Hand-over note: winder drives

The customer builds film slitting and winding lines, leases them out and pays for every repair. They need about 3,000 rotary AC servo motors a year for belt-driven winding shafts.

**Duty**
- 7.5 kW: 48 N m continuous at 1,500 rpm, and the same torque down to 30 rpm
- 144 N m peak while accelerating; 2,000 rpm at most, lightly loaded
- Belt pull 2 kN at the middle of the shaft end, 0.5 kN axial
- 15,000 hours on the main bearings
- Position must survive a power cut. The machine has its own brake.

**Fit**
- Flange to IEC 60072 FF215: pilot 180 j6, four 14.5 mm holes on a 215 mm circle. Shaft end 38 k6 x 80, plain, M12 centre thread.
- The bed plate lies 92.5 mm below the shaft axis and ends 300 mm behind the flange face. It has M8 holes 84 mm each side of the axis, 238 mm behind the face.
- Room: 540 mm behind the face, 110 mm above the axis, 105 mm to the blind side, 150 mm to the cable side
- 55 kg at most; lifted by hoist

**Supply**
- Existing drives on 380 to 480 V three-phase: 18 A continuous, 52 A peak
- Power cable up to 13 mm thick, from below. Feedback by a four-pin M12 plug, 12 V.
- The cabinet has a spare fused 230 V circuit. There is no water or compressed air.

**Surroundings**
- Film dust, occasional splashes, air to 40 °C; IP54
- Fitters want to change wearing parts behind or in front of the motor without unbolting it from the machine.

**Price:** 1,600 euros each, delivered.

We wind, machine, grind, weld, press and assemble in house. Regular suppliers cover forgings, sintered parts, all kinds of casting and moulding, extrusions, sheet metal, rubber, springs and electronics.

**Design reasoning**

## What the winder asks of the motor

48 N m at 157 rad/s is 7.5 kW. Winding runs for hours at low speed and full torque, so cooling can't depend on shaft speed. I expect about 450 W of loss at the rated point, an estimate to be tested.

The rotor is 103.4 mm across and 180 mm long. Rated torque needs a shear stress at its surface of 48 / (2 x 0.00151 m³) = 16 kPa, and peak torque needs 48 kPa. That is reasonable for a well-cooled magnet motor, so the length goes into cooling, not into more iron.

## Losing 450 W within 540 mm

| Choice | Alternative | Why it loses |
|---|---|---|
| Separately driven fan | Still air | 0.17 m² of housing x 12 W/m²K x 55 K = 112 W; four times the length is needed |
| | Fan on the shaft | Hardly blows at 30 rpm |
| Direct drive | Smaller motor with 3:1 gear | Turns at 6,000 rpm for 2,000 out, and adds a wearing unit |
| Coil on each tooth | Distributed winding | Crossing end turns take length; these heads stand 15 mm out |
| Flat magnets in pockets | Ground arcs on the rim | Arcs cost more and need a sleeve; the price decides |
| Extruded housing | Cored casting | Long finned ducts need cores; the price decides |

The 230 V fan sits at the tail. It blows over the encoder cover, through four windows in the rear shield and along four finned ducts of 1,350 mm² together. The air leaves just behind the flange: upward through the top cover, and sideways below, so the bed plate blocks nothing.

I estimate 9 L/s, or 6.7 m/s in the ducts. If all the loss went into that air, it would leave 45 K warmer, at 85 °C. The housing should settle near 95 °C and the winding near 125 °C. That margin, 15 K below the drive's trip at 140 °C, is thin and must be tested. The heat flow from duct walls to air has to be worked out first; if it falls short, the ducts need more fins.

## Turns between the drive's current and its voltage

Twelve slots and ten poles take 48 turns per coil, of two 0.95 mm wires. At an estimated 3.1 N m/A, rated torque takes 15.5 A and peak torque about 47 A. Forty turns would need 18.6 A, over the drive's 18 A. Fifty-four would raise the hot back EMF at 2,000 rpm from an estimated 375 V to 422 V, above 380 V mains.

Opposite coil pairs lie in parallel, so each wire pair carries half the current: 7.7 A / 1.42 mm² = 5.4 A/mm². Five bent copper rings in a moulded carrier join the coils.

## Belt pull into the bearings

The pull acts 79.5 mm ahead of the front bearing's centre, and the bearings are 232 mm apart. The front one carries 2,000 x 311.5 / 232 = 2.7 kN, or 2.8 kN with its share of the rotor. A 6209, rated about 33 kN, then lasts (33 / 2.8)³ million turns, or 18,000 h at 1,500 rpm. Thrust, at 0.5 / 2.8 = 0.18 of the radial load, is too small to count. A 6208 at about 30 kN would give under 15,000 h.

The 6209 is clamped and takes thrust both ways. The rear 6207 floats against a wave spring, because the aluminium housing grows more than the shaft.

At the 38 mm shaft's shoulder, bending is 15 MPa and peak torsion 13 MPa. At the 42.6 mm thread relief by the front bearing, bending is 19 MPa. Tripled for sharp corners, the worse is 3 x √(15² + 3 x 13²) = 81 MPa, against about 200 MPa for C45 in reversed bending.

The lip seal runs on a hardened collar, which also forms the shoulder for the pulley. This shoulder stands 13 mm in front of the flange face, so the pulley clears the hub cap by 8.5 mm.

## Holding the stator in hot aluminium

Aluminium outgrows steel by about 0.002 mm per kelvin on the 170 mm stator. A 0.1 mm cold press fit is gone near 70 °C. I use 0.25 mm, with the housing fitted at 170 °C; about 0.08 mm is left at 110 °C. With the 3.5 mm wall over the ducts, that still holds over 1,000 N m.

Four M6 tie rods outside the housing clamp it between flange and rear shield, so no screw bosses take duct area. Conical washers keep their force between an estimated 2.5 kN cold and 4.1 kN hot; the latter is 247 MPa at the 4.6 mm relief. A 6 mm dowel 89 mm from the axis takes the torque: 144 / 0.089 = 1.6 kN, or 57 MPa in shear, where a soft pin yields near 150 MPa, and 1,600 / (6 x 10) = 27 MPa on the housing, which yields near 170 MPa.

## Pieces and how they are made

| Pieces | Material | Process, and what it asks |
|---|---|---|
| Front flange, rear shield | A356 | Gravity die cast; draft, 1.2 mm stock on turned faces, flange's lower edge milled |
| Housing; feet | 6063-T6 | Extruded; constant section, so the housing's air outlets are milled afterwards |
| Stator and rotor sheets, 360 each | M400-50A | Progressive dies; bonded by varnish |
| Shaft; tie rods | C45 | Turned; shaft seats ground, rods zinc plated |
| Collar; balance plates | Stainless 420; 304 | Turned and ground; collar hardened, plates non-magnetic |
| Hub cap; bearing retainer | 11SMnPb30; S235 | Turned; laser cut |
| Top cover, strap | DC01 | Laser cut, folded, then drilled near the bends |
| Hood, encoder cover, boxes, lids | A380 | Die cast; drafted walls, screw holes drilled after casting |
| End insulators, connection ring | PBT-GF30 V0 | Injection moulded |
| Bus rings | Copper | Enamelled wire, bent |
| Fan cowl | PA6-GF30 V0 | Injection moulded without slides |
| Flap, bracket, service cap; flap pad | PA6-GF30; TPU | Injection moulded |
| Gaskets; rating plate | EPDM foam; PET | Die cut |
| Feedback board | FR4 | Etched and placed |

At 3,000 a year an extrusion die is all the tooling that the housing's section needs, and the die castings save milling on every box and lid. One magnet size fills all 60 places.

Bought parts include bearings, seals, magnets, a 23-bit multi-turn encoder, the 87 mm fan, terminals and the fan cable's gland.

## Cables on one side

The power cable enters the forward box from below by an M20 thread in its fixed wall, so the lid lifts freely. Three leads run from the clamps through a sleeve grommet to the bus rings.

The rear box holds the feedback board and the fan's terminals. The M12 socket beside it has a dust flap. A PT1000 on one phase and thermal switches on the other two report through the encoder.

## Building it, and getting back in

1. Bond and wind the stator, crimp the rings, and lower the hot housing over it.
2. Bond the rotor core with its magnets, fit it to the shaft between the balance plates, and balance it.
3. Press the flange with its bearing onto the shaft, then fit locknut, collar and rear bearing.
4. Guide the housing over the rotor; add rods, rear shield and hub cap.
5. Add encoder, cover, hood, rear box, fan and cowl, then terminal box, top cover and feet.

Four screws free the fan, once its lead is unclamped in the rear box. Five more free the hood, once the encoder's lead is unplugged from the board; another four free the encoder's cover. With the pulley and the cap's three screws off, hub cap and seal are levered out over the collar: 48.5 mm bore over 47 mm.

## Check against the hand-over note

| Target | Verdict |
|---|---|
| 48 N m from 30 to 1,500 rpm | To be tested, winding temperature above all |
| 144 N m peak | To be tested; dowel and shrink fit hold it |
| 2,000 rpm | To be tested; cold magnets give about 410 V, so on 380 V the drive must weaken the field |
| Drive 18 A / 52 A | To be tested; estimated at 15.5 A / 47 A |
| 2 kN and 0.5 kN, 15,000 h | Rating life met, 18,000 h; grease life near 95 °C to be tested, and a high-temperature grease ordered if it is too short |
| Position kept | Met if the multi-turn encoder counts without a battery, which the order must specify: the plug has no pin for one |
| Four-pin M12 feedback, 12 V | Plug and voltage met: two pins feed, two carry data. Whether the drives read this encoder's protocol isn't shown; the customer must name the one they take |
| FF215 flange, 38 x 80 shaft | Sizes met: pilot 180.00 in j6, shaft 38.01 in k6, holes 14.5 on 215. Shoulder missed: IEC puts it level with the face, so an adapter must be 13 mm deeper. Can the customer's belts run 13 mm further out? If not, the mounting face must move forward to the shoulder, which makes 488 + 13 = 501 mm behind it and shifts the feet on the housing |
| Bed plate and its holes | Met: height and holes match. As cast, the flange's lower edge would clear the plate by only 0.04 mm, so it is milled to 92 mm below the axis, which leaves 92.5 - 92 = 0.5 mm of clearance; a 13 mm cable needs an elbow gland above the plate |
| 540 mm behind the face | Met, 488 mm |
| 110 mm above the axis | Met, 96 mm |
| 105 mm blind side | Met, 94 mm |
| 150 mm cable side | Met, 133 mm with the flap swinging; the feedback cable needs an angled plug to stay inside |
| 55 kg | Estimate 49 kg, to be weighed; two M8 threads take eyebolts, which come out after lifting to keep within the 110 mm |
| IP54 | To be tested. The fan stands in the dusty air, where an open one would miss the target, so it is bought sealed to IP54, with the same size and air flow, and may cost more. Film dust could clog the ducts, only 4.2 to 4.9 mm wide between fins; a trial must show whether the cowl needs a filter |
| Wearing parts changed in place | Met for fan, encoder and shaft seal; missed for the bearings, which need the motor on a bench, as the rotor must come out. Will the customer accept a spare motor for that change? |
| 1,600 euros | Not costed; extrusion, flat magnets and tooth coils serve it. Suppliers' quotes must be added up before release |

One choice works against the price. Rotor and stator sheets come from separate strips, because our press frees one piece per stroke. The stator's 105 mm slugs, about 12 kg of steel per motor, go to scrap although a rotor sheet would fit in them. A supplier's die that cuts both from one strip has to be priced against this.

The model that follows doesn't have a mounting face level with the shoulder, nor bearings that can be changed in place. I won't release it before the customer has answered on both.

design.py (build123d, millimetres) builds the pieces and their assembly, and ends with product, the parts list, where each made piece names the folder of its shop programs. Its other words: bodies: what moves as one, the first standing still; joins: how the copies of a body hold; joints: a tree, each at 0 in the pose drawn; holds_by: the pair that keeps a setting, or hand, or load; stops: copies that meet at the end of a range; cables: drawn only; order: each copy with the way it comes from, and how far; show: about six seconds of the product at work; stands: false if it is held, hung or bolted down; mounted: what a wall, door or bench holds; in_place: wound, tied or threaded where it sits; yearly: how many are made in a year; spec: the ratings, loads, sizes and flows of such a product; drives: what moves each axis; tools: tool points with their payload. Part 1 of 3:

FILE: design.py
"""Fan-cooled AC servo motor: IEC FF215 flange, 12 slots, 10 poles, 48 N m at 1,500 rpm.

Motor frame: z runs along the shaft from the flange's mounting face, y is up, the boxes lie toward -x.
"""
import functools
import math
from collections import namedtuple

from build123d import *

SUB = Mode.SUBTRACT
FORWARD, BACK, UP, DOWN = (0, 0, 1), (0, 0, -1), (0, 1, 0), (0, -1, 0)
PITCH = {3: 0.5, 4: 0.7, 5: 0.8, 6: 1, 8: 1.25, 12: 1.75, 16: 1.5, 20: 1.5}
CLEAR = {3: 3.4, 4: 4.5, 5: 5.5, 6: 6.6, 8: 9}
LEAD_IN = 0.5
DRAFT = 1.5
STOCK = 1.2
GASKET, GASKET_GAP, STOP_D = 2, 1.35, 6.6  # closed-cell EPDM; a collar round each screw stops the squeeze at a third
CORD, GROOVE_W, GROOVE_H = 2, 2.8, 1.5  # O-rings, squeezed by a quarter
LEAD_D = 3.2
FAN_LEAD_D, FAN_CORE_D = 4.5, 1.5  # three cores of 0.34 mm2: L, N and earth
GROMMET_D, FAN_GROMMET_D, LEAD_GROMMET_D = 12, 8, 14  # the first hole passes a 4-way JST PH plug, 10.8 over its corners
PRESS_FIT, COLLAR_FIT = 0.06, 0.04  # ground rings on the ground shaft
SHRINK_FIT = 0.25  # the housing goes on at 170 C, and still grips the stator by 0.08 at 110 C

# Front flange, IEC 60072 FF215
SIDE, FLANGE_T, FLANGE_CORNER = 185, 26, 2
FLANGE_EDGE = 0.5  # chamfer round both faces and at the mouths of the through holes
AXIS_HEIGHT = SIDE / 2
PILOT_D, PILOT_H = 180, 4
BOLT_CIRCLE, BOLT_D = 215, 14.5
GUARD_AT, GUARD_THREAD = (52, 83), 8  # threads, entered from the front, for a guard or an adapter plate
EYE_THREAD, EYE_Z = 8, (-13, -273.5)  # for two DIN 580 eyebolts, in the tops of flange and rear shield
RIM_D, RIM_Z = 162, 3
RECESS_D, RECESS_FLOOR, HUB_D = 143, -14, 97
HUB_VEE_R = HUB_D / 2 + 0.2  # a vee, as deep as the chamfer, breaks the hub's rim and the spokes' inner ends
SPOKES, SPOKE_T = 8, 4
NOTCH_X, NOTCH_W, NOTCH_DEEP = -19, 12, 5  # pry notch in the lower edge; a second one in the far edge
SPIGOT_L, SPIGOT_BORE = 7, 150
FRONT_SEAT_D, REAR_SEAT_D = 166, 171
HUB_BORE, BOSS_D = 74, 106  # the bore admits the locknut's socket
DOWEL_AT, DOWEL_D, DOWEL_L = (85, -26), 6, 20  # clocks the housing and takes the stator's torque
CAP_T, CAP_SPIGOT, CAP_CIRCLE, CAP_DIMPLE = 4.5, 5, 84, (-10, -33)
PRY_W, PRY_DEEP = 1.5, 2  # a groove behind the cap's rim takes the levers that lift it
RETAINER_T, RETAINER_CIRCLE = 3, 96

# Bearings: bore, outside, width; the front one is fixed, the rear one floats
FRONT_BEARING, FRONT_BEARING_Z = (45, 85, 19), -36
REAR_BEARING, REAR_BEARING_Z = (35, 72, 17), -267
WAVE_GAP = 3
SEAL = (47, 62, 7)
LOCKNUT_D, LOCKNUT_T, LOCKNUT_PITCH = 65, 10, 1.5

# Shaft end: 38 k6 x 80 with an M12 centre thread. Its shoulder is the collar's face, 13 ahead of the mounting face (IEC 60072 has R = 0)
SHAFT_D, SHAFT_L, SHOULDER_Z = 38, 80, 13
COLLAR_D, COLLAR_SEAT_D = SEAL[0], 40
CORE_SEAT_D, SHAFT_RIB_D, REAR_STEP_D, STUB_D = 50, 54, 42, 25
KEY_W, KEY_FLOOR = 10, 21.5
TAPER_D, TAPER_L, TAPER_Z = 12, 14, -284  # 1 in 10

# Stator and rotor
SLOTS, POLES = 12, 10
STATOR_D, STATOR_BORE, AIR_GAP = 170, 105, 0.8
STACK_FRONT, STACK_L, SHEET_T = -53, 180, 0.5
STACK_BACK, SHEETS = STACK_FRONT - STACK_L, round(STACK_L / SHEET_T)
ROTOR_D = STATOR_BORE - 2 * AIR_GAP
TOOTH_W, TOOTH_NECK, TOOTH_ROOT, SLOT_MOUTH, SHOE_R = 15, 55.5, 73.5, 4.6, 54
PEG_D, PEG_HOLE, PEG_R, PEGS = 3, 3.3, 79, 4
LINER_T, LINER_LAP, WEDGE_T = 0.3, 3, 1  # the liners stand out of the stack and lap the saddles
COIL_IN, COIL_OUT, NEEDLE_WAY = 56.5, 73, 3.8  # a winding needle 2.8 wide passes between two coils
SADDLE_T, SADDLE_R, CHEEK_T, CHEEK_H, INNER_CHEEK_H = 5, 2, 2, 15.5, 12
CARRIER_FLOOR, CARRIER_RIB, BUS_D, BUS_PLAY = 2, 2, 2, 0.3  # ribs stand over the rings: 6.7 of creepage from phase to phase
BUS_RISE, BUS_BEND, BUS_END, SLEEVE_D, SLEEVE_L = 6.5, 3, 7, 4, 7  # both ends of a ring are cranked up, clear of the plastic
BUS_R = {"U": 56, "V": 61, "W": 66, "N": 71}
# Teeth run U+ U- V- V+ W+ W- U- U+ V+ V- W- W+. The two neighbours of a phase, 30 electrical degrees apart, are wound in series
# from one wire; opposite pairs are in step and lie in parallel. Each half of the winding has its own star ring N.
# Each ring: its name, and the angles of the coil tails at its two ends
BUSES = [("U", 180, 360), ("V", 270, 450), ("W", 330, 510), ("N", 48, 120), ("N", 228, 300)]
TAIL_LEAD, STAR_TAILS, TAIL_D = 19, 6, 1.6  # degrees from a ring's arc to its tail, and on to a star's third tail; two wires
SENSOR_TEETH = (2, 1, 4)  # V, U and W
MAGNET, MAGNET_R, MAGNET_PLAY = (5, 25, 29.8), 45.5, 0.2  # north outward in every second pocket
MAGNET_ROWS = 6
MAGNET_PITCH = STACK_L / MAGNET_ROWS
ROTOR_HOLE_D, ROTOR_HOLE_R = 3, 34
PLATE_D, PLATE_T = 102, 8

# Housing
HOUSING_BACK = -264
HOUSING_L = -FLANGE_T - HOUSING_BACK
WALL_R, EXTRUDED_BORE = 90.5, 164
FLAT_X, FLAT_TOP, FLAT_BOTTOM = 91, 30, -33
TOP_X, TOP_Y, TOP_BEVEL = 61.3, 91, 6.7  # blocks, ribs and rod nuts leave a radius of 12.5 behind each flange hole, for an M12 washer and its socket
BASE_X, BASE_Y = 63, -92
RIB_T = 3
RIBS = [(71, 63.8), (53.5, 77), (46.5, 84), (38, 88), (-54.5, 84), (-61.5, 79)]  # height, reach
BASE_GROOVES, BASE_GROOVE_DEEP = (-73, -88), 1.5
DUCT_R, DUCT_IN, DUCT_OUT, DUCT_FLOOR = 88.5, (14, 20), 58.3, -89  # upper and lower ducts
LEDGE, FOOT_PAD = (46, 84), (55, -77)  # corners of the metal that the screws of cover and feet go into
FIN_T, FINS = 2.6, [(33, 87.5, -86), (40.5, 87, -84), (47.3, 88, -85)]  # x, and the tips in the upper and the lower duct
# Just behind the flange the lower ducts blow out sideways, and a notch joins the outer upper channel to the cover's vents
OUTLET_L, OUTLET_R, OUTLET_X = 24, 6, 45
OUTLET_Y = -DUCT_FLOOR - OUTLET_R
OUTLET_PATH = [(72, -OUTLET_Y), (OUTLET_X, -OUTLET_Y), (65, -69.7), (72, -69.7)]

# Tie rods
RODS = [(side * x, y) for x, y in ((86, 60.5), (85, -46)) for side in (-1, 1)]
ROD_D, ROD_THREAD, ROD_NECK_D = 10, 6, 7.5
ROD_FRONT, ROD_SHOULDER, ROD_BODY_END, ROD_BACK = -15, -42, -262, -290
ROD_KEY, ROD_KEY_DEEP = 3.05, 4  # socket in the rear end, for a hexagon key of 3
NUT_H, CONE_T, CONE_H = 5.2, 1.5, 1.85  # two conical washers keep each rod between 2.5 kN cold and 4.1 kN hot

# Top cover, strap and feet
COVER_T, COVER_X, COVER_BEVEL, COVER_EDGE = 2, 63.5, 7.8, 73  # cover and strap are stiff enough to be tumbled, which breaks their edges
COVER_SCREW_X, COVER_SCREWS = 52, (-116, -188, -214)
VENTS, VENT_W, VENT_L, VENT_Z = (20, 28, 36, 44), 5, 34, -49
STRAP_T, STRAP_W, STRAP_Z, STRAP_PITCH = 1, 48, -152, 32
FOOT_Z, FOOT_L, FOOT_TOE, FOOT_T, FOOT_WEB, FOOT_TOP = -238, 24, 93, 6, 8, -75
FOOT_SCREW_Y, FOOT_PITCH, FOOT_HOLE_X = -81, 12, 84
PLATE_SIZE, PLATE_Y, PLATE_Z = (74, 52, 0.2), -4, -115  # the rating plate

# Rear shield
SHIELD_T, SHIELD_WEB, LUG_T, LUG_D = 17, 5, 15, 16
SHIELD_BACK = HOUSING_BACK - SHIELD_T
PLENUM_R, ISLAND_R, REAR_HUB_R, STUB_HOLE = 76, 56, 48, 44
WINDOW_IN, WINDOW_CORNERS = 25, [(57, 87.5, 8), (53.5, -88.5, 2)]
SENSOR_HOLE_R, SENSOR_ANGLE = 40.5, 60

# Encoder and its cover
ENCODER_D, ENCODER_L, ENCODER_GAP, ENCODER_HUB, TETHER_R = 56, 35, 6, 20, 34
DOME_BORE, DOME_WALL, DOME_FLANGE, DOME_H, DOME_CIRCLE = 84, 3, 5, 54, 103
DOME_SEAL_D = 88

# Hood, fan and cowl; the fan's axis lies under the shaft's
HOOD_T, HOOD_FLANGE, HOOD_DRAFT = 4, 4, 1
DRUM_R, DRUM_L, NECK_R, HOOD_L = 80, 57, 63.5, 138
FAN_DROP, NECK_FLAT, MOUNT_T = 10, 50.6, 6
PAD_X, PAD_TANGENT = 78, 142  # the socket's flat, and the angle at which the wall above it leaves the drum
HOOD_SCREWS = [(0, -85), *[(side * x, y) for x, y in ((82.5, -22), (69.5, 50.5)) for side in (-1, 1)]]
FAN_Z = SHIELD_BACK - HOOD_L
FAN_D, FAN_BORE, FAN_L, FAN_FLANGE, FAN_PITCH, FAN_BLADES = 87, 84, 38, 3, 75, 7
COWL_R, COWL_L, COWL_T, COWL_SKIRT, COWL_SLOTS, COWL_SLOT_W = 48, 66, 2.4, 40, 16, 10.5

# Terminal box
BOX_Z, BOX_Y = -223, -2
BOX_W, BOX_H, BOX_R, BOX_DEEP, BOX_FLOOR, BOX_WALL, BOX_DRAFT = 64, 76, 13, 24, 3, 2.6, 1
BOX_LIP, BOX_LIP_H = 1.2, 2.5
LID_DEEP, LID_T, LID_NOTCH, LID_POST = 4.5, 2.5, 2, 8
LID_SCREWS = [(0, 32.5), (-14.5, -32.5), (14.5, -32.5)]
ENTRY_Y, ENTRY_BOSS, ENTRY_THREAD = 17.5, 3, 16
POWER_THREAD, POWER_Z, POWER_WALL = 20, 12, 5  # M20 x 1.5 in the bottom wall, for an EMC gland that clamps 9 to 13
BLOCK_AT, BLOCK_Z, BLOCK_SIZE, POLE_PITCH = (10, -3), 5, (31, 18, 17), 10.5
BOX_SCREWS = [(-8, 26), (20, 26), (-22, -24), (22, -24)]
LEADS_AT, LEAD_PITCH = (-19.5, 19), 3.6
EARTH_AT, EARTH_Z = (-19, -1), 10

# Rear box
CASE_Z, CASE_Y = -372, -14
CASE_W, CASE_H, CASE_R, CASE_DEEP, CASE_T, CASE_LID = 66, 92, 5, 22, 3, 7
CASE_SCREWS = [(x, y) for x in (-23, 23) for y in (-17, 33)]
CASE_LEADS = {"socket": (8, -2, GROMMET_D), "encoder": (-8, -2, GROMMET_D), "fan": (-22, -5, FAN_GROMMET_D)}
TAB_X, TAB_Z, GLAND_X, GLAND_Z, GLAND_L = 25.5, 17.5, 12, 11.5, 24
GLAND_KEY = 19  # across flats: the lid's screw passes the corners at whatever angle the gland seats
SERVICE_X, SERVICE_Z, SERVICE_SCREW, PORT_D = 16, 13, -22, 10
BOARD_W, BOARD_H, BOARD_T, BOARD_Y, BOARD_Z, BOARD_PITCH = 50, 30, 1.6, 24, 10, 42
STRIP_Y, STRIP_Z, CASE_EARTH, CASE_EARTH_Z = -16, 6, (23, -28), 12
LID_EARTH, LID_EARTH_Z = (-20, -31), -4.5

# Feedback socket (M12 x 1, IEC 61076-2-101) and its dust flap
SOCKET_Z, SOCKET_Y, SOCKET_D, SOCKET_H = -303, -1.5, 12, 13
FLAP_W, FLAP_L, FLAP_T, FLAP_LEAN = 24, 38, 3.6, 23
PAD_T, PAD_FLOOR, PAD_GRIP = 4.7, 2, 0.3  # the pad's cup is that much smaller than the socket, and holds by 8 N at the flap's tip
HINGE_Y, HINGE_Z, HINGE_R, PIN_D = 25, SOCKET_H + PAD_FLOOR + FLAP_T / 2, 3.5, 3
BRACKET_SCREWS = [(-3.6, 20), (3.6, 20)]


def sin(angle):
    return math.sin(math.radians(angle))


def cos(angle):
    return math.cos(math.radians(angle))


def tan(angle):
    return math.tan(math.radians(angle))


def polar(r, angle):
    return r * cos(angle), r * sin(angle)


def circle_of(d, count, start=0):
    return [polar(d / 2, start + k * 360 / count) for k in range(count)]


def corners(x, y):
    return [(x, y), (-x, y), (-x, -y), (x, -y)]


def mirrored(half):
    """A whole outline from its +x half."""
    return half + [(-p[0], *p[1:]) for p in reversed(half)]


def on_side(x, y, z, draft=0):
    """A seat on the motor's -x side: x forward, y up, z outward."""
    return Location(Plane((-x, y, z), x_dir=(-sin(draft), 0, cos(draft)), z_dir=(-cos(draft), 0, -sin(draft))))


def on_case_wall(side, x, z):
    """A seat on the rear box's top (1) or bottom (-1) wall."""
    y = side * (CASE_H / 2 - (CASE_DEEP - z) * tan(DRAFT))
    return Location(Plane((x, y, z), x_dir=(1, 0, 0), z_dir=(0, side * cos(DRAFT), -sin(DRAFT))))


BOX_SEAT = on_side(FLAT_X, BOX_Y, BOX_Z)
CASE_SEAT = on_side(NECK_FLAT - (SHIELD_BACK - DRUM_L - CASE_Z) * tan(HOOD_DRAFT), CASE_Y, CASE_Z, HOOD_DRAFT)
SOCKET_SEAT = on_side(PAD_X - (SHIELD_BACK - HOOD_FLANGE - SOCKET_Z) * tan(HOOD_DRAFT), SOCKET_Y, SOCKET_Z, HOOD_DRAFT)

Bore = namedtuple("Bore", "at along d depth tap tap_depth countersink reamed", defaults=(0, 0, 0, False))


def plain(at, along, d, depth, countersink=0):
    return Bore(at, along, d, depth, countersink=countersink)


def reamed(at, along, d, depth):
    return Bore(at, along, d, depth, reamed=True)


def tapped(at, along, size, length, countersink=0):
    """A thread of that length, drilled 1.6 pitches deeper."""
    pitch = PITCH[size]
    return Bore(at, along, round(size - pitch + 0.01, 1), round(length + 1.6 * pitch, 1), size, length, countersink)


def into(seat, x=0, y=0):
    """The place and the direction of a hole that goes into a seat."""
    plane = Plane(seat)
    return tuple(plane.from_local_coords((x, y))), tuple(-plane.z_dir)


def outline(points, plane=Plane.XY):
    """A sketch through (x, y) or (x, y, corner radius)."""
    turn = sum(a[0] * b[1] - a[1] * b[0] for a, b in zip(points, points[1:] + points[:1]))
    with BuildSketch(plane) as sketch:
        Polygon(*[p[:2] for p in points[::1 if turn > 0 else -1]], align=None)
        for x, y, r in (p for p in points if len(p) > 2):
            fillet(sketch.vertices().sort_by_distance((x, y, 0))[0], r)
    return sketch.sketch


def half_section(points):
    """The sketch of a round piece: (radius, z) or (radius, z, corner radius)."""
    return outline(points, Plane.XZ)


def slab(w, h, r, x=0, y=0):
    return outline([(x + a, y + b, r) for a, b in corners(w / 2, h / 2)])


def disc(d, x=0, y=0):
    with BuildSketch() as sketch:
        with Locations((x, y)):
            Circle(d / 2)
    return sketch.sketch


def prism(sketch, z0, z1, draft=0, mode=Mode.ADD):
    """Extrudes a sketch from z0 to z1; it narrows on the way by the draft."""
    faces = [f if f.normal_at().Z * (z1 - z0) > 0 else -f for f in sketch.moved(Pos(0, 0, z0)).faces()]
    return extrude(faces, amount=abs(z1 - z0), taper=draft, mode=mode)


def blend(builder, z, r, inner=False):
    """Rounds the edges of the faces at a height; with inner, only the roots of what stands on them."""
    faces = builder.faces().filter_by(Plane.XY).filter_by_position(Axis.Z, z - 0.01, z + 0.01)
    fillet([edge for face in faces for wire in (face.inner_wires() if inner else face.wires()) for edge in wire.edges()], r)


def drill(bores):
    """Cuts drilled, tapped and countersunk holes into the piece that is being built."""
    for b in bores:
        r, mouth = b.d / 2, (b.tap or b.d) / 2
        wall = [(r, b.tap_depth), (mouth, b.tap_depth)] if b.tap else []
        top = [(mouth, b.countersink / 2 - mouth), (b.countersink / 2, 0), (b.countersink / 2, -0.5)] if b.countersink else [(mouth, -0.5)]
        plane = Plane(b.at, z_dir=b.along)
        section = half_section([(0, -0.5), (0, b.depth + r / tan(59)), (r, b.depth), *wall, *top])
        revolve(section.moved(Location(plane)), Axis(b.at, b.along), mode=SUB)


def ring_section(bore, d, z0, z1, edge=LEAD_IN):
    a, b = bore / 2, d / 2
    return [(a, z0 + edge), (a + edge, z0), (b - edge, z0), (b, z0 + edge), (b, z1 - edge), (b - edge, z1), (a + edge, z1), (a, z1 - edge)]


def spigot_section(d, root, way):
    """A centring spigot with its O-ring groove, from its root to its tip."""
    r, z = (d - 0.08) / 2, lambda up: root + way * up
    return [(r, root), (r, z(2)), (d / 2 - GROOVE_H, z(2)), (d / 2 - GROOVE_H, z(2 + GROOVE_W)), (r, z(2 + GROOVE_W)), (r, z(SPIGOT_L - 0.7)), (r - 0.7, z(SPIGOT_L))]


# ---------------------------------------------------------------- front end

FRONT_SHOULDER = FRONT_BEARING_Z + FRONT_BEARING[2]
BOSS_Z = FRONT_BEARING_Z + 0.2  # the outer ring stands proud, so that the retainer clamps it
FLANGE_BORE = [(HUB_BORE / 2 + LEAD_IN, 0), (HUB_BORE / 2, -LEAD_IN), (HUB_BORE / 2, FRONT_SHOULDER + 2), (39, FRONT_SHOULDER + 2), (39, FRONT_SHOULDER),
               (FRONT_BEARING[1] / 2 + 0.01, FRONT_SHOULDER), (FRONT_BEARING[1] / 2 + 0.01, BOSS_Z + LEAD_IN), (FRONT_BEARING[1] / 2 + LEAD_IN, BOSS_Z)]
BOLTS, GUARDS = circle_of(BOLT_CIRCLE, 4, 45), corners(*GUARD_AT)
FLANGE_MOUTHS = {0: [(BOLT_D, BOLTS)], -FLANGE_T: [(BOLT_D, BOLTS), (GUARD_THREAD, GUARDS)]}  # by face: the holes that are chamfered
FLANGE_HOLES = [
    *[plain((x, y, 0), BACK, BOLT_D, FLANGE_T + 1) for x, y in BOLTS],
    *[tapped((x, y, 0), BACK, GUARD_THREAD, FLANGE_T + 2.5, 10) for x, y in GUARDS],
    tapped((0, SIDE / 2 - (FLANGE_T + STOCK + EYE_Z[0]) * tan(DRAFT), EYE_Z[0]), DOWN, EYE_THREAD, 14),
    *[tapped((x, y, 0), BACK, 4, 8.5) for x, y in circle_of(CAP_CIRCLE, 3, 90)],
    *[tapped((x, y, -FLANGE_T), FORWARD, ROD_THREAD, 13) for x, y in RODS],
    *[tapped((x, y, BOSS_Z), FORWARD, 5, 10.5) for x, y in circle_of(RETAINER_CIRCLE, 4, 45)],
    reamed((*DOWEL_AT, -FLANGE_T), FORWARD, DOWEL_D, DOWEL_L / 2 + 0.5),
]


def recess_pocket():
    with BuildSketch() as sketch:
        Circle(RECESS_D / 2)
        Circle(HUB_D / 2, mode=SUB)
        with PolarLocations(RECESS_D / 3, SPOKES):
            Rectangle(RECESS_D / 2, SPOKE_T, mode=SUB)
        fillet(sketch.vertices(), 3)
    return sketch.sketch


@functools.cache
def flange_casting():
    back, web = -FLANGE_T - STOCK, -FLANGE_T
    tip, boss = web - SPIGOT_L - STOCK, BOSS_Z - STOCK
    with BuildPart() as p:
        prism(slab(SIDE, SIDE, FLANGE_CORNER), back, STOCK, DRAFT)
        prism(disc(PILOT_D + 2 * STOCK), STOCK, PILOT_H + STOCK, 2)
        prism(disc(RIM_D), PILOT_H + STOCK, RIM_Z, 5, SUB)
        prism(disc(RECESS_D + 0.4), RIM_Z, STOCK, 3, SUB)
        prism(recess_pocket(), STOCK, RECESS_FLOOR, 2, SUB)
        blend(p, RECESS_FLOOR, 1.5)
        for turn in (0, 90):
            prism(slab(NOTCH_W, 8, 2, NOTCH_X, -SIDE / 2 - 1.5).moved(Rot(0, 0, turn)), PILOT_H + STOCK, -NOTCH_DEEP, 2, SUB)
        prism(disc(FRONT_SEAT_D + 2 * STOCK + 0.4), back, tip, 2)
        revolve(half_section([(0, tip), (SPIGOT_BORE / 2, tip), (SPIGOT_BORE / 2 - 0.5, web, 3), (0, web)]), Axis.Z, mode=SUB)
        revolve(half_section([(0, web), (BOSS_D / 2 + 2, web), (BOSS_D / 2, web - 2), (BOSS_D / 2 - 0.3, boss), (0, boss)]), Axis.Z)
        bore, seat = HUB_BORE / 2 - STOCK, FRONT_BEARING[1] / 2 - STOCK
        revolve(half_section([(0, STOCK), (bore, STOCK), (bore - 0.7, FRONT_SHOULDER - STOCK), (seat - 0.7, FRONT_SHOULDER - STOCK), (seat, boss), (0, boss)]), Axis.Z, mode=SUB)
    return p.part


def make_front_flange():
    with BuildPart() as p:
        add(flange_casting())
        r = PILOT_D / 2
        revolve(half_section([(SIDE, 0), (r, 0), (r, PILOT_H - LEAD_IN), (r - LEAD_IN, PILOT_H), (RIM_D / 2 - 1, PILOT_H), (RIM_D / 2 - 1, 9), (SIDE, 9)]), Axis.Z, mode=SUB)
        tip = -FLANGE_T - SPIGOT_L
        revolve(half_section([(SIDE, -FLANGE_T), *spigot_section(FRONT_SEAT_D, -FLANGE_T, -1), (70, tip), (70, tip - 5), (SIDE, tip - 5)]), Axis.Z, mode=SUB)
        seat = HUB_D / 2 + 0.5
        revolve(half_section([(0, 3), (seat, 3), (seat, 0), *FLANGE_BORE, (60, BOSS_Z), (60, BOSS_Z - 3), (0, BOSS_Z - 3)]), Axis.Z, mode=SUB)
        revolve(half_section([(HUB_VEE_R, -FLANGE_EDGE), *[(HUB_VEE_R + way * (RIM_Z + FLANGE_EDGE), RIM_Z) for way in (1, -1)]]), Axis.Z, mode=SUB)
        drill(FLANGE_HOLES)
        for z, mouths in FLANGE_MOUTHS.items():
            face = p.faces().filter_by(Plane.XY).filter_by_position(Axis.Z, z - 0.01, z + 0.01).sort_by(SortBy.AREA)[-1]
            square = [edge for edge in face.outer_wire().edges() if max(abs(edge.center().X), abs(edge.center().Y)) > SIDE / 2 - 1.2]  # without the pry notches
            rims = [face.inner_wires().sort_by_distance((x, y, z))[0].edge() for _, places in mouths for x, y in places]
            chamfer(square + rims, FLANGE_EDGE)
        # The lower edge is milled level with the housing's base, clear of the bed plate, and its rear corner is broken again
        low, back = BASE_Y - 2, -FLANGE_T - FLANGE_EDGE
        extrude(outline([(BASE_Y, STOCK), (BASE_Y, FLANGE_EDGE - FLANGE_T), (BASE_Y + 2 * FLANGE_EDGE, back), (low, back), (low, STOCK)], Plane.YZ), amount=SIDE, both=True, mode=SUB)
    return p.part


SEAL_Z, CAP_BORE = -CAP_SPIGOT, COLLAR_D + 1.5  # cap and seal come off over the collar
CAP_SECTION = [(CAP_BORE / 2, SEAL_Z + SEAL[2]), (CAP_BORE / 2, CAP_T), (HUB_D / 2 - 1, CAP_T), (HUB_D / 2, CAP_T - 1), (HUB_D / 2, PRY_W),
               (HUB_D / 2 - PRY_DEEP, PRY_W), (HUB_D / 2 - PRY_DEEP, 0), (HUB_BORE / 2 - 0.03, 0),
               (HUB_BORE / 2 - 0.03, SEAL_Z + LEAD_IN), (HUB_BORE / 2 - 0.03 - LEAD_IN, SEAL_Z), (SEAL[1] / 2 + LEAD_IN, SEAL_Z), (SEAL[1] / 2, SEAL_Z + LEAD_IN), (SEAL[1] / 2, SEAL_Z + SEAL[2])]
CAP_GROOVE_D, CAP_GROOVE = HUB_BORE - 2 * GROOVE_H, (-0.7, -0.7 - GROOVE_W)
CAP_HOLES = [plain((x, y, CAP_T), BACK, CLEAR[4], CAP_T + 1, 9) for x, y in circle_of(CAP_CIRCLE, 3, 90)]
CAP_MARK = plain((*CAP_DIMPLE, CAP_T), BACK, 3, 0.8)  # points down


def make_hub_cap():
    with BuildPart() as p:
        revolve(half_section(CAP_SECTION), Axis.Z)
        revolve(half_section(ring_section(CAP_GROOVE_D, HUB_D, *CAP_GROOVE[::-1], 0.1)), Axis.Z, mode=SUB)
        drill([*CAP_HOLES, CAP_MARK])
    return p.part


RETAINER_BORE, RETAINER_D = 78, 108
RETAINER_HOLES = circle_of(RETAINER_CIRCLE, 4, 45)


def make_bearing_retainer():
    with BuildPart() as p:
        with BuildSketch():
            Circle(RETAINER_D / 2)
            Circle(RETAINER_BORE / 2, mode=SUB)
            with Locations(RETAINER_HOLES):
                Circle(CLEAR[5] / 2, mode=SUB)
        extrude(amount=RETAINER_T)
    return p.part


THREAD_FRONT = FRONT_SHOULDER + LOCKNUT_T + 1
COLLAR_SECTION = ring_section(COLLAR_SEAT_D - COLLAR_FIT, COLLAR_D, 0, SHOULDER_Z - THREAD_FRONT)


def make_collar():
    """A sleeve on which the lip seal runs. It stands against the shaft's step, and so bears a hub that is drawn on."""
    with BuildPart() as p:
        revolve(half_section(COLLAR_SECTION), Axis.Z)
    return p.part


# ---------------------------------------------------------------- rotor

RELIEF, RELIEF_D = (FRONT_SHOULDER - 2, FRONT_SHOULDER + 1), 42.6
RIB_BACK, SEAT_BACK = STACK_FRONT + PLATE_T, STACK_BACK - PLATE_T - 1
REAR_SHOULDER, SHAFT_FRONT, SHAFT_BACK = REAR_BEARING_Z + REAR_BEARING[2], SHOULDER_Z + SHAFT_L, TAPER_Z - TAPER_L
# Each step: diameter, the end that faces outward, its chamfer
FRONT_STEPS = [(SHAFT_D + 0.01, SHAFT_FRONT, 1.5), (COLLAR_SEAT_D, SHOULDER_Z - LEAD_IN, 0.3), (FRONT_BEARING[0] + 0.01, THREAD_FRONT, 1), (SHAFT_RIB_D, FRONT_BEARING_Z, LEAD_IN)]
REAR_STEPS = [(STUB_D, TAPER_Z + 2, LEAD_IN), (REAR_BEARING[0] + 0.01, REAR_BEARING_Z - 1, 1), (REAR_STEP_D, REAR_SHOULDER, LEAD_IN), (CORE_SEAT_D, SEAT_BACK, 1), (SHAFT_RIB_D, RIB_BACK, LEAD_IN)]
TAPER = [((TAPER_D - TAPER_L / 10) / 2, SHAFT_BACK), (TAPER_D / 2, TAPER_Z), (TAPER_D / 2, TAPER_Z + 2)]
KEYWAY_FRONT = STACK_FRONT + 0.5
SHAFT_HOLES = [tapped((0, 0, SHAFT_FRONT), BACK, 12, 28, 14), tapped((0, 0, SHAFT_BACK), FORWARD, 4, 12, 5.5)]


def stepped(steps, way):
    """The outline of a shaft's steps, from one of its ends inward."""
    points = []
    for k, (d, z, edge) in enumerate(steps):
        points += [(steps[k - 1][0] / 2, z)] * bool(k) + [(d / 2 - edge, z), (d / 2, z + way * edge)]
    return points


def make_shaft():
    with BuildPart() as p:
        revolve(half_section([(0, SHAFT_FRONT), *stepped(FRONT_STEPS, -1), *reversed(TAPER + stepped(REAR_STEPS, 1)), (0, SHAFT_BACK)]), Axis.Z)
        revolve(half_section([(RELIEF_D / 2, RELIEF[0]), (SHAFT_RIB_D / 2, RELIEF[0]), (SHAFT_RIB_D / 2, RELIEF[1]), (RELIEF_D / 2, RELIEF[1])]), Axis.Z, mode=SUB)
        for side in (1, -1):
            with BuildSketch(Plane((0, side * KEY_FLOOR, 0), x_dir=(0, 0, 1), z_dir=(0, side, 0))):
                SlotCenterPoint(((KEYWAY_FRONT + SEAT_BACK) / 2, 0), (KEYWAY_FRONT, 0), KEY_W)
            extrude(amount=5, mode=SUB)
        drill(SHAFT_HOLES)
    return p.part


PLATE_SECTION = ring_section(CORE_SEAT_D - PRESS_FIT, PLATE_D, 0, PLATE_T)


def make_balance_plate():
    """Shuts the magnets in; the rotor is balanced by drilling it."""
    with BuildPart() as p:
        revolve(half_section(PLATE_SECTION), Axis.Z)
    return p.part


POCKET_IN, POCKET_OUT = (MAGNET_R + way * (MAGNET[0] + MAGNET_PLAY) / 2 for way in (-1, 1))
POCKET_END = (MAGNET[1] + MAGNET_PLAY) / 2
# The pocket's ends run out into flux barriers, which leave a bridge of 1 at the rim
POCKET = [(x, side * y, *r) for side in (1, -1) for x, y, *r in [(POCKET_OUT, POCKET_END), (48.6, 14.6, 0.3), (45.5, 13.9, 0.3), (44.5, POCKET_END), (POCKET_IN, POCKET_END)][::side]]
ROTOR_HOLES = circle_of(2 * ROTOR_HOLE_R, 2)  # for the die's pilots and the stacking pins


def rotor_bore():
    with BuildSketch() as sketch:
        Circle(CORE_SEAT_D / 2 + 0.03)
        with Locations((0, KEY_FLOOR + 5.3), (0, -KEY_FLOOR - 5.3)):
            RectangleRounded(KEY_W - 0.2, 10, 0.5, mode=SUB)
    return sketch.sketch


def make_rotor_sheet():
    with BuildPart() as p:
        with BuildSketch():
            Circle(ROTOR_D / 2)
            add(rotor_bore(), mode=SUB)
            with PolarLocations(0, POLES):
                add(outline(POCKET), mode=SUB)
            with Locations(ROTOR_HOLES):
                Circle(ROTOR_HOLE_D / 2, mode=SUB)
        extrude(amount=SHEET_T)
    return p.part


def make_magnet():
    with BuildPart() as p:
        Box(*MAGNET)
    return p.part


# ---------------------------------------------------------------- stator

HALF_SLOT = 180 / SLOTS
STATOR_HOLES = circle_of(2 * PEG_R, PEGS)


def slot_points(inset=0, mouth=STATOR_BORE / 2 - 2):
    """A slot that lies along x, or what is left of it inside its liner."""
    flank = [(x, TOOTH_W / 2 + inset) for x in (TOOTH_NECK + inset / 2, TOOTH_ROOT - inset)]
    half = [(mouth, -SLOT_MOUTH / 2 + inset), (SHOE_R + inset, -SLOT_MOUTH / 2 + inset),
            *[(x * cos(HALF_SLOT) + y * sin(HALF_SLOT), y * cos(HALF_SLOT) - x * sin(HALF_SLOT)) for x, y in flank]]
    return half + [((TOOTH_ROOT - inset) / cos(HALF_SLOT), 0)] + [(x, -y) for x, y in reversed(half)]


def make_stator_sheet():
    with BuildPart() as p:
        with BuildSketch():
            Circle(STATOR_D / 2)
            Circle(STATOR_BORE / 2, mode=SUB)
            with PolarLocations(0, SLOTS, HALF_SLOT):
                add(outline(slot_points()), mode=SUB)
            with Locations(STATOR_HOLES):
                Circle(PEG_HOLE / 2, mode=SUB)
        extrude(amount=SHEET_T)
    return p.part


LINER_L = STACK_L + 2 * LINER_LAP


def make_slot_liner():
    with BuildPart() as p:
        with BuildSketch():
            add(outline(slot_points(mouth=SHOE_R - 0.5)))
            add(outline(slot_points(LINER_T)), mode=SUB)
        extrude(amount=LINER_L)
    return p.part


def make_slot_wedge():
    """A T that is pushed in after winding: its head shuts the slot's mouth, and its web parts the two coils."""
    head, back = SHOE_R + LINER_T + 0.9, TOOTH_ROOT / cos(HALF_SLOT) - 0.6
    half = [(head - 0.9, SLOT_MOUTH / 2 - LINER_T), (head, SLOT_MOUTH / 2 + 0.3), (head + 0.4, SLOT_MOUTH / 2 + 0.3), (head + 0.4, WEDGE_T / 2), (back, WEDGE_T / 2)]
    with BuildPart() as p:
        prism(outline(half + [(x, -y) for x, y in reversed(half)]), 0, LINER_L)
    return p.part


COIL_BORE, COIL_BEND = TOOTH_W + 2 * LINER_T, SADDLE_R + LINER_T
INSULATOR_D, CHEEK_IN, CHEEK_W = FRONT_SEAT_D - 2, STATOR_BORE / 2 + 0.5, 26


def make_end_insulator():
    """A saddle as wide as the tooth and two cheeks on each tooth; four pegs enter the yoke."""
    w = TOOTH_W / 2
    with BuildPart() as p:
        with BuildSketch():
            Circle(INSULATOR_D / 2)
            RegularPolygon(TOOTH_ROOT, SLOTS, major_radius=False, rotation=HALF_SLOT, mode=SUB)
        extrude(amount=CHEEK_T)
        saddle = outline([(-w, 0), (w, 0), (w, SADDLE_T, SADDLE_R), (-w, SADDLE_T, SADDLE_R)], Plane.YZ.offset(CHEEK_IN + 1))
        shoe = outline([(CHEEK_IN, -w - 2.4), (CHEEK_IN + 0.9, -w - 2.4), (TOOTH_NECK, 0.1 - w), (TOOTH_NECK, w - 0.1), (CHEEK_IN + 0.9, w + 2.4), (CHEEK_IN, w + 2.4)])
        for k in range(SLOTS):
            turn = Rot(0, 0, k * 360 / SLOTS)
            extrude(saddle.moved(turn), amount=TOOTH_ROOT - CHEEK_IN)
            prism(shoe.moved(turn), 0, INNER_CHEEK_H, 0.7)
            prism(slab(CHEEK_T, CHEEK_W, 0.6, TOOTH_ROOT + CHEEK_T / 2).moved(turn), CHEEK_T, CHEEK_H, 0.7)
        for x, y in STATOR_HOLES:
            prism(disc(PEG_D, x, y), 0, -3, 1)
    return p.part


def coil_build(r):
    return r * tan(HALF_SLOT) - (NEEDLE_WAY + COIL_BORE) / 2


def make_coil():
    """48 turns of two 0.95 mm wires in hand, which fill 34% of the slot; it lies in series with its neighbour."""
    with BuildPart() as p:
        for r in (COIL_IN, COIL_OUT):
            with BuildSketch(Plane.YZ.offset(r)):
                RectangleRounded(COIL_BORE + 2 * coil_build(r), STACK_L + 2 * (SADDLE_T + coil_build(r)), COIL_BEND + coil_build(r))
        loft(ruled=True)
        with BuildSketch(Plane.YZ):
            RectangleRounded(COIL_BORE, STACK_L + 2 * SADDLE_T, SADDLE_R)
        extrude(amount=STATOR_D / 2, mode=SUB)
    return p.part


CARRIER_Z, CARRIER_R, CARRIER_T = STACK_BACK - CHEEK_H, TOOTH_ROOT + CHEEK_T, CARRIER_FLOOR + BUS_D + CARRIER_RIB
BUS_Z = CARRIER_Z - CARRIER_FLOOR - BUS_D / 2
BUS_SWEEP = {bus: end - start - 2 * TAIL_LEAD for bus, start, end in BUSES}
# Each joint: its ring's radius, the angle at which the ring's arc ends, the way on from there, and the angles of its coil tails
JOINTS = [(BUS_R[bus], angle - way * TAIL_LEAD, way, [angle, angle - STAR_TAILS] if bus == "N" and way < 0 else [angle])
          for bus, start, end in BUSES for angle, way in ((start, -1), (end, 1))]


def make_connection_ring():
    """Carries the bus rings between ribs; its lugs stand between the insulator's cheeks. The motor leads cross its low rim."""
    seat, rim = (BUS_D + BUS_PLAY) / 2, CARRIER_FLOOR + BUS_D / 2
    with BuildPart() as p:
        revolve(half_section([(CHEEK_IN, 0), (CARRIER_R, 0), (CARRIER_R - 0.1, -rim), (BUS_R["N"], -rim), (BUS_R["N"], -CARRIER_T), (CHEEK_IN + 0.1, -CARRIER_T)]), Axis.Z)
        for r in BUS_R.values():
            revolve(half_section([(r - seat - 0.07, -CARRIER_T), (r - seat, -CARRIER_FLOOR, 0.8), (r + seat, -CARRIER_FLOOR, 0.8), (r + seat + 0.07, -CARRIER_T)]), Axis.Z, mode=SUB)
        for k in range(3):
            prism(slab(1.6, 12.6, 0.5, CARRIER_R - 1.2).moved(Rot(0, 0, HALF_SLOT + 120 * k)), 0, 2.5, 1)
        with Locations([polar(r, angle) for r, _, _, tails in JOINTS for angle in tails]):
            Hole(TAIL_D / 2 + 0.1)
    return p.part


def make_bus_ring(bus):
    """An arc of enamelled wire, stripped at its two cranked ends."""
    r, arc = BUS_R[bus], BUS_SWEEP[bus]
    with BuildPart() as p:
        with BuildLine() as path:
            CenterArc((0, 0), r, 0, arc)
            for angle, way in ((0, -1), (arc, 1)):
                end = Plane(Rot(0, 0, angle) * Pos(r, 0, 0))
                spot = lambda along, up: end.from_local_coords((0, way * along, -up))
                TangentArc(spot(0, 0), spot(BUS_BEND, BUS_BEND), tangent=end.y_dir * way)
                Line(spot(BUS_BEND, BUS_BEND), spot(BUS_BEND, BUS_RISE - BUS_BEND))
                TangentArc(spot(BUS_BEND, BUS_RISE - BUS_BEND), spot(2 * BUS_BEND, BUS_RISE), tangent=BACK)
                Line(spot(2 * BUS_BEND, BUS_RISE), spot(2 * BUS_BEND + BUS_END, BUS_RISE))
        with BuildSketch(Plane((r, -2 * BUS_BEND - BUS_END, -BUS_RISE), z_dir=UP)):
            Circle(BUS_D / 2)
        sweep(path=path.wire())
    return p.part


make_bus_ring_u, make_bus_ring_v, make_bus_ring_w, make_bus_ring_n = (functools.partial(make_bus_ring, bus) for bus in BUS_R)


# ---------------------------------------------------------------- housing

UPPER_DUCT = [(DUCT_IN[0], 50), (DUCT_OUT, 50), (DUCT_OUT, LEDGE[1], 4), (*LEDGE, 1), (LEDGE[0], TOP_Y + 3), (DUCT_IN[0], TOP_Y + 3)]
LOWER_DUCT = [(DUCT_IN[1], -50), (DUCT_OUT, -50), (DUCT_OUT, FOOT_PAD[1], 1), (*FOOT_PAD, 1), (FOOT_PAD[0], DUCT_FLOOR, 1.5), (DUCT_IN[1], DUCT_FLOOR, 1.5)]


@functools.cache
def housing_section():
    """The extrusion. The lower ducts are closed; the top cover closes the upper ones."""
    with BuildSketch() as ducts:
        for side in (1, -1):
            for duct in (UPPER_DUCT, LOWER_DUCT):
                add(outline([(side * x, y, *r) for x, y, *r in duct]))
            for x, top, bottom in FINS:
                with Locations((side * x, (top + bottom) / 2)):
                    SlotOverall(top - bottom, FIN_T, rotation=90, mode=SUB)
        Circle(DUCT_R, mode=SUB)
    with BuildSketch() as sketch:
        Circle(WALL_R)
        add(outline(mirrored([(FLAT_X, FLAT_BOTTOM, 1.5), (FLAT_X, FLAT_TOP, 1.5)])))
        add(outline(mirrored([(BASE_X, BASE_Y, 2), (BASE_X, 0), (TOP_X, 0), (TOP_X, TOP_Y - TOP_BEVEL, 2), (TOP_X - TOP_BEVEL, TOP_Y, 2)])))
        for y, reach in RIBS:
            with Locations((0, y)):
                SlotOverall(2 * reach, RIB_T)
        with Locations([(side * BASE_X, y) for side in (1, -1) for y in BASE_GROOVES]):
            RectangleRounded(2 * BASE_GROOVE_DEEP, RIB_T, 0.5, mode=SUB)
        add(ducts.sketch, mode=SUB)
        Circle(EXTRUDED_BORE / 2, mode=SUB)
    return sketch.sketch


HOUSING_BORE = [(r, z + FLANGE_T) for r, z in [
    (FRONT_SEAT_D / 2 + 0.7, -FLANGE_T), (FRONT_SEAT_D / 2, -FLANGE_T - 1.2), (FRONT_SEAT_D / 2, STACK_FRONT), ((STATOR_D - SHRINK_FIT) / 2, STACK_FRONT),
    ((STATOR_D - SHRINK_FIT) / 2, STACK_BACK - 1), (REAR_SEAT_D / 2, STACK_BACK - 3), (REAR_SEAT_D / 2, HOUSING_BACK + 1.2), (REAR_SEAT_D / 2 + 0.7, HOUSING_BACK)]]
STRAP_SCREWS = (STRAP_Z + STRAP_PITCH / 2, STRAP_Z - STRAP_PITCH / 2)
FOOT_SCREWS = (FOOT_PITCH / 2, -FOOT_PITCH / 2)
HOUSING_HOLES = [
    *[tapped(*into(Pos(0, 0, FLANGE_T) * BOX_SEAT, x, y), 4, 6.9) for x, y in BOX_SCREWS],
    plain(*into(Pos(0, 0, FLANGE_T) * BOX_SEAT, *LEADS_AT), LEAD_GROMMET_D + 0.5, 11),
    *[tapped((side * COVER_SCREW_X, TOP_Y, z + FLANGE_T), DOWN, 4, 8.5) for side in (-1, 1) for z in COVER_SCREWS + STRAP_SCREWS],
    *[tapped((side * BASE_X, FOOT_SCREW_Y, FOOT_Z + z + FLANGE_T), (-side, 0, 0), 5, 9.7) for side in (-1, 1) for z in FOOT_SCREWS],
    plain((*DOWEL_AT, 0), BACK, DOWEL_D + 0.1, DOWEL_L / 2 + 0.5),
]


def make_housing():
    with BuildPart() as p:
        prism(housing_section(), 0, -HOUSING_L)
        revolve(half_section([(0, 0), *HOUSING_BORE, (0, -HOUSING_L)]), Axis.Z, mode=SUB)
        for side in (1, -1):
            with BuildSketch():
                add(outline([(side * x, y) for x, y in OUTLET_PATH]))
                offset(amount=OUTLET_R)
                SlotCenterPoint((side * OUTLET_X, TOP_Y), (side * OUTLET_X, OUTLET_Y), 2 * OUTLET_R)
            extrude(amount=-OUTLET_L, mode=SUB)
        drill(HOUSING_HOLES)
    return p.part


def channel(t, r):
    """The section of a sheet that lies on the top block, bent at an inner radius r."""
    def edge(radius):
        grow, x, y = radius - 2 * COVER_T, COVER_X, TOP_Y + COVER_T
        return mirrored([(x + grow, COVER_EDGE), (x + grow, y - COVER_BEVEL + grow * tan(22.5), radius), (x - COVER_BEVEL + grow * tan(22.5), y + grow, radius)])
    return outline(edge(r + t) + edge(r)[::-1])


COVER_FRONT = -FLANGE_T - 0.3
COVER_L = COVER_FRONT - SHIELD_BACK + HOOD_FLANGE
COVER_VENTS = [(side * x, VENT_Z - COVER_FRONT) for side in (-1, 1) for x in VENTS]
COVER_HOLES = [plain((side * COVER_SCREW_X, TOP_Y + COVER_T, z - COVER_FRONT), DOWN, CLEAR[4], COVER_T + 1) for side in (-1, 1) for z in COVER_SCREWS + STRAP_SCREWS]
COVER_HOLES += [plain((0, TOP_Y + COVER_T, EYE_Z[1] - COVER_FRONT), DOWN, CLEAR[EYE_THREAD], COVER_T + 1)]
STRAP_HOLES = [plain((x, TOP_Y + COVER_T + STRAP_T, z), DOWN, CLEAR[4], STRAP_T + 1) for x, z in corners(COVER_SCREW_X, STRAP_PITCH / 2)]


def make_top_cover():
    with BuildPart() as p:
        prism(channel(COVER_T, COVER_T), 0, -COVER_L)
        with BuildSketch(Plane.XZ):
            with Locations(COVER_VENTS):
                SlotOverall(VENT_L, VENT_W, rotation=90)
        extrude(amount=-SIDE, mode=SUB)
        drill(COVER_HOLES)
    return p.part


def make_cover_strap():
    with BuildPart() as p:
        prism(channel(STRAP_T, 2 * COVER_T), -STRAP_W / 2, STRAP_W / 2)
        drill(STRAP_HOLES)
    return p.part


FOOT_REACH, TONGUE_Y = FOOT_TOE - BASE_X, BASE_GROOVES[1] + AXIS_HEIGHT
FOOT_SECTION = [(0, 0), (FOOT_REACH, 0, 0.5), (FOOT_REACH, FOOT_T, 0.5), (FOOT_WEB, FOOT_T, 0.5), (FOOT_WEB, FOOT_TOP + AXIS_HEIGHT, 2), (0, FOOT_TOP + AXIS_HEIGHT),
                (0, TONGUE_Y + 1.3), (-1.1, TONGUE_Y + 1.3, 0.5), (-1.1, TONGUE_Y - 1.3, 0.5), (0, TONGUE_Y - 1.3)]
FOOT_HOLES = [plain((FOOT_HOLE_X - BASE_X, FOOT_T, 0), DOWN, CLEAR[8], FOOT_T + 1),
              *[plain((FOOT_WEB, FOOT_SCREW_Y + AXIS_HEIGHT, z), (-1, 0, 0), CLEAR[5], FOOT_WEB + 1) for z in FOOT_SCREWS]]


def make_foot():
    with BuildPart() as p:
        prism(outline(FOOT_SECTION), -FOOT_L / 2, FOOT_L / 2)
        drill(FOOT_HOLES)
    return p.part


ROD_L, ROD_ENDS = ROD_FRONT - ROD_BACK, (ROD_FRONT + FLANGE_T + NUT_H, ROD_BODY_END - ROD_BACK)
ROD_RELIEF_D, ROD_RELIEF = 4.6, 2
ROD_NECK = [(ROD_NECK_D / 2, -ROD_ENDS[0]), (ROD_NECK_D / 2, ROD_SHOULDER - ROD_FRONT), (ROD_D / 2, ROD_SHOULDER - ROD_FRONT - 1)]
ROD_PILOT = plain((0, 0, -ROD_L), FORWARD, 3.1, ROD_KEY_DEEP + 1.5)


def rod_end(length):
    """A threaded end and its relief: (radius, distance from the tip)."""
    r = ROD_THREAD / 2
    return [(r - 0.7, 0), (r, 0.7), (r, length - ROD_RELIEF), (ROD_RELIEF_D / 2, length - ROD_RELIEF), (ROD_RELIEF_D / 2, length)]


def make_tie_rod():
    """The nut at its neck is its seat on the flange; it is driven, and held, by the socket in its rear end."""
    with BuildPart() as p:
        revolve(half_section([(0, 0), *[(r, -z) for r, z in rod_end(ROD_ENDS[0])], *ROD_NECK, (ROD_D / 2, ROD_ENDS[1] - ROD_L),
                              *[(r, z - ROD_L) for r, z in reversed(rod_end(ROD_ENDS[1]))], (0, -ROD_L)]), Axis.Z)
        drill([ROD_PILOT])
        with BuildSketch(Plane.XY.offset(-ROD_L)):
            RegularPolygon(ROD_KEY / 2, 6, major_radius=False)
        extrude(amount=ROD_KEY_DEEP, mode=SUB)
    return p.part


def make_rating_plate():
    with BuildPart() as p:
        prism(slab(*PLATE_SIZE[:2], 3), 0, PLATE_SIZE[2])
    return p.part


# ---------------------------------------------------------------- rear end

TAIL_TOP = [(TOP_X, 62, 1), (TOP_X, TOP_Y - TOP_BEVEL, 2), (TOP_X - TOP_BEVEL, TOP_Y, 2)]
TAIL_BOTTOM = [(57.5, BASE_Y, 3), (57.5, -81, 2), (BASE_X - 1, -77, 2), (BASE_X - 1, -63, 3), (75.5, -46, 10), (82.5, FLAT_BOTTOM, 1), (FLAT_X, FLAT_BOTTOM, 3), (FLAT_X, FLAT_TOP, 3)]
HOOD_OUTLINE = mirrored([*TAIL_BOTTOM, (82, FLAT_TOP + 2, 1), (75.5, 54, 6), *TAIL_TOP])
EAR_L, EAR_ROOT = 26, 25  # the upper rods' ears point outward and widen toward the plate
REAR_HUB_Z, REAR_FLOOR = REAR_SHOULDER - HOUSING_BACK, REAR_BEARING_Z - WAVE_GAP - HOUSING_BACK
SHIELD_BORE = [(REAR_BEARING[1] / 2 + LEAD_IN, REAR_HUB_Z), (REAR_BEARING[1] / 2 + 0.01, REAR_HUB_Z - LEAD_IN), (REAR_BEARING[1] / 2 + 0.01, REAR_FLOOR), (STUB_HOLE / 2, REAR_FLOOR), (STUB_HOLE / 2, -SHIELD_T)]

SHIELD_HOLES = [
    *[plain((x, y, 0), BACK, CLEAR[ROD_THREAD], LUG_T + 1) for x, y in RODS],
    plain((*polar(SENSOR_HOLE_R, SENSOR_ANGLE), -SHIELD_T), FORWARD, 3.5, SHIELD_T + REAR_HUB_Z + 1),
    tapped((0, TOP_Y - (STOCK + HOUSING_BACK - EYE_Z[1]) * tan(1), EYE_Z[1] - HOUSING_BACK), DOWN, EYE_THREAD, 18),
    *[tapped((x, y, -SHIELD_T), FORWARD, 5, 9.5) for x, y in HOOD_SCREWS],
    *[tapped((x, y, -SHIELD_T), FORWARD, 4, 8.2) for x, y in circle_of(DOME_CIRCLE, 4, 45)],
    *[tapped((x, y, -SHIELD_T), FORWARD, 3, 6.3) for x, y in circle_of(2 * TETHER_R, 2)],
]


def ear(x, y):
    """The lug through which a tie rod passes."""
    if y < 0:
        return slab(LUG_D + 12, LUG_D, 7.5, x - math.copysign(6, x), y)
    nose = LUG_D / 2
    shape = outline([(-EAR_L, -EAR_ROOT / 2), (nose, 1 - nose, 7), (nose, nose - 1, 7), (-EAR_L, EAR_ROOT / 2)])
    return shape.moved(Pos(x, y) * Rot(0, 0, math.degrees(math.atan2(y, x))))


@functools.cache
def shield_casting():
    """The bearing plate. Behind its web lies the plenum, from which four windows lead to the ducts."""
    back = -SHIELD_T - STOCK
    with BuildPart() as air:
        for side in (1, -1):
            for x, y, r in WINDOW_CORNERS:
                inner = math.copysign(40, y)
                prism(outline([(side * WINDOW_IN, inner), (side * x, inner), (side * x, y, r), (side * WINDOW_IN, y, 1.5)]), back, STOCK, DRAFT)
        prism(disc(2 * DUCT_R), STOCK, -SHIELD_WEB, 3, SUB)
        revolve(half_section([(0, back), (PLENUM_R, back), (PLENUM_R - 0.5, -SHIELD_WEB), (0, -SHIELD_WEB)]), Axis.Z)
        revolve(half_section([(0, back), (ISLAND_R, back), (ISLAND_R + 0.5, -SHIELD_WEB - 2), (ISLAND_R + 2.5, -SHIELD_WEB), (0, -SHIELD_WEB)]), Axis.Z, mode=SUB)
    with BuildPart() as p:
        prism(outline(HOOD_OUTLINE), STOCK, back, 1)
        for y, reach in RIBS[2:4]:
            prism(slab(2 * reach, RIB_T + 1, 1.5, 0, y), STOCK, back, DRAFT)
        for x, y in RODS:
            prism(ear(x, y), STOCK, -LUG_T, DRAFT)
        tip, hub = SPIGOT_L + STOCK, REAR_HUB_Z + STOCK
        revolve(half_section([(REAR_SEAT_D / 2 + STOCK + 0.3, STOCK), (REAR_SEAT_D / 2 + STOCK, tip), (SPIGOT_BORE / 2 + 2, tip), (SPIGOT_BORE / 2 + 1.6, STOCK + 2), (SPIGOT_BORE / 2, STOCK)]), Axis.Z)
        revolve(half_section([(0, STOCK), (REAR_HUB_R + 2.5, STOCK), (REAR_HUB_R + 0.5, STOCK + 2), (REAR_HUB_R, hub), (0, hub)]), Axis.Z)
        revolve(half_section([(REAR_HUB_R + 2.5, STOCK), (REAR_HUB_R + 2.5 + STOCK, 0), (SPIGOT_BORE / 2 - STOCK, 0), (SPIGOT_BORE / 2, STOCK)]), Axis.Z, mode=SUB)
        add(air.part, mode=SUB)
        seat, hole = REAR_BEARING[1] / 2 - STOCK, STUB_HOLE / 2 - STOCK
        revolve(half_section([(0, hub), (seat, hub), (seat - 0.7, REAR_FLOOR + STOCK), (hole, REAR_FLOOR + STOCK), (hole - 0.5, back), (0, back)]), Axis.Z, mode=SUB)
    return p.part


def make_rear_shield():
    tip = SPIGOT_L
    with BuildPart() as p:
        add(shield_casting())
        revolve(half_section([(SIDE, 0), *spigot_section(REAR_SEAT_D, 0, 1), (70, tip), (70, tip + 5), (SIDE, tip + 5)]), Axis.Z, mode=SUB)
        revolve(half_section([(0, REAR_HUB_Z + 3), (50, REAR_HUB_Z + 3), (50, REAR_HUB_Z), *SHIELD_BORE, (SIDE, -SHIELD_T), (SIDE, -SHIELD_T - 3), (0, -SHIELD_T - 3)]), Axis.Z, mode=SUB)
        drill(SHIELD_HOLES)
    return p.part


DOME_HOLES = [plain((x, y, -DOME_FLANGE), FORWARD, CLEAR[4], DOME_FLANGE + 1) for x, y in circle_of(DOME_CIRCLE, 4, 45)]
DOME_EXIT = (0, -14)
DOME_EXIT_HOLE = plain((*DOME_EXIT, -DOME_H), FORWARD, GROMMET_D, DOME_WALL + 1)
DOME_ROOM = [(DOME_BORE / 2, 0), (DOME_BORE / 2 - 1, -31, 8), (24, DOME_WALL - DOME_H, 3), (0, DOME_WALL - DOME_H)]


@functools.cache
def dome_casting():
    """The encoder's cover. Its cone turns the fan's air outward."""
    r, seal = DOME_BORE / 2 + DOME_WALL, DOME_SEAL_D / 2
    with BuildPart() as p:
        revolve(half_section([*DOME_ROOM, (0, -DOME_H), (25, -DOME_H, 5), (r - 1, -32, 10), (r, -DOME_FLANGE, 1.5), (ISLAND_R - 0.2, -DOME_FLANGE, 0.8), (ISLAND_R, 0),
                              (seal + GROOVE_W - 0.2, 0), (seal + GROOVE_W - 0.3, -GROOVE_H), (seal - 0.1, -GROOVE_H), (seal - 0.2, 0)]), Axis.Z)
    return p.part


def make_encoder_cover():
    with BuildPart() as p:
        add(dome_casting())
        drill([*DOME_HOLES, DOME_EXIT_HOLE])
    return p.part


FAN_SCREWS = [(x, y - FAN_DROP) for x, y in corners(FAN_PITCH / 2, FAN_PITCH / 2)]
IN_HOOD = Pos(0, 0, -SHIELD_BACK)
HOOD_HOLES = [
    *[plain((x, y, 0), BACK, CLEAR[5], HOOD_FLANGE + 0.5) for x, y in HOOD_SCREWS],
    *[tapped((x, y, -HOOD_L), FORWARD, 4, MOUNT_T + 2) for x, y in FAN_SCREWS],
    *[tapped(*into(IN_HOOD * CASE_SEAT, x, y), 4, MOUNT_T + 2) for x, y in CASE_SCREWS],
    *[plain(*into(IN_HOOD * CASE_SEAT, x, y), d + 0.5, MOUNT_T + 1) for x, y, d in CASE_LEADS.values()],
    *[tapped(*into(IN_HOOD * SOCKET_SEAT, x, y), 3, MOUNT_T + 1.5) for x, y in BRACKET_SCREWS],
    tapped(*into(IN_HOOD * SOCKET_SEAT), ENTRY_THREAD, MOUNT_T + 3),
]


def flatten(sketch, x):
    """Cuts a flat with round edges on the -x side of the sketch that is being built."""
    with Locations((-x, 0)):
        Rectangle(SIDE, SIDE, align=(Align.MAX, Align.CENTER), mode=SUB)
    fillet(sketch.vertices().group_by(Axis.X)[0], 8)
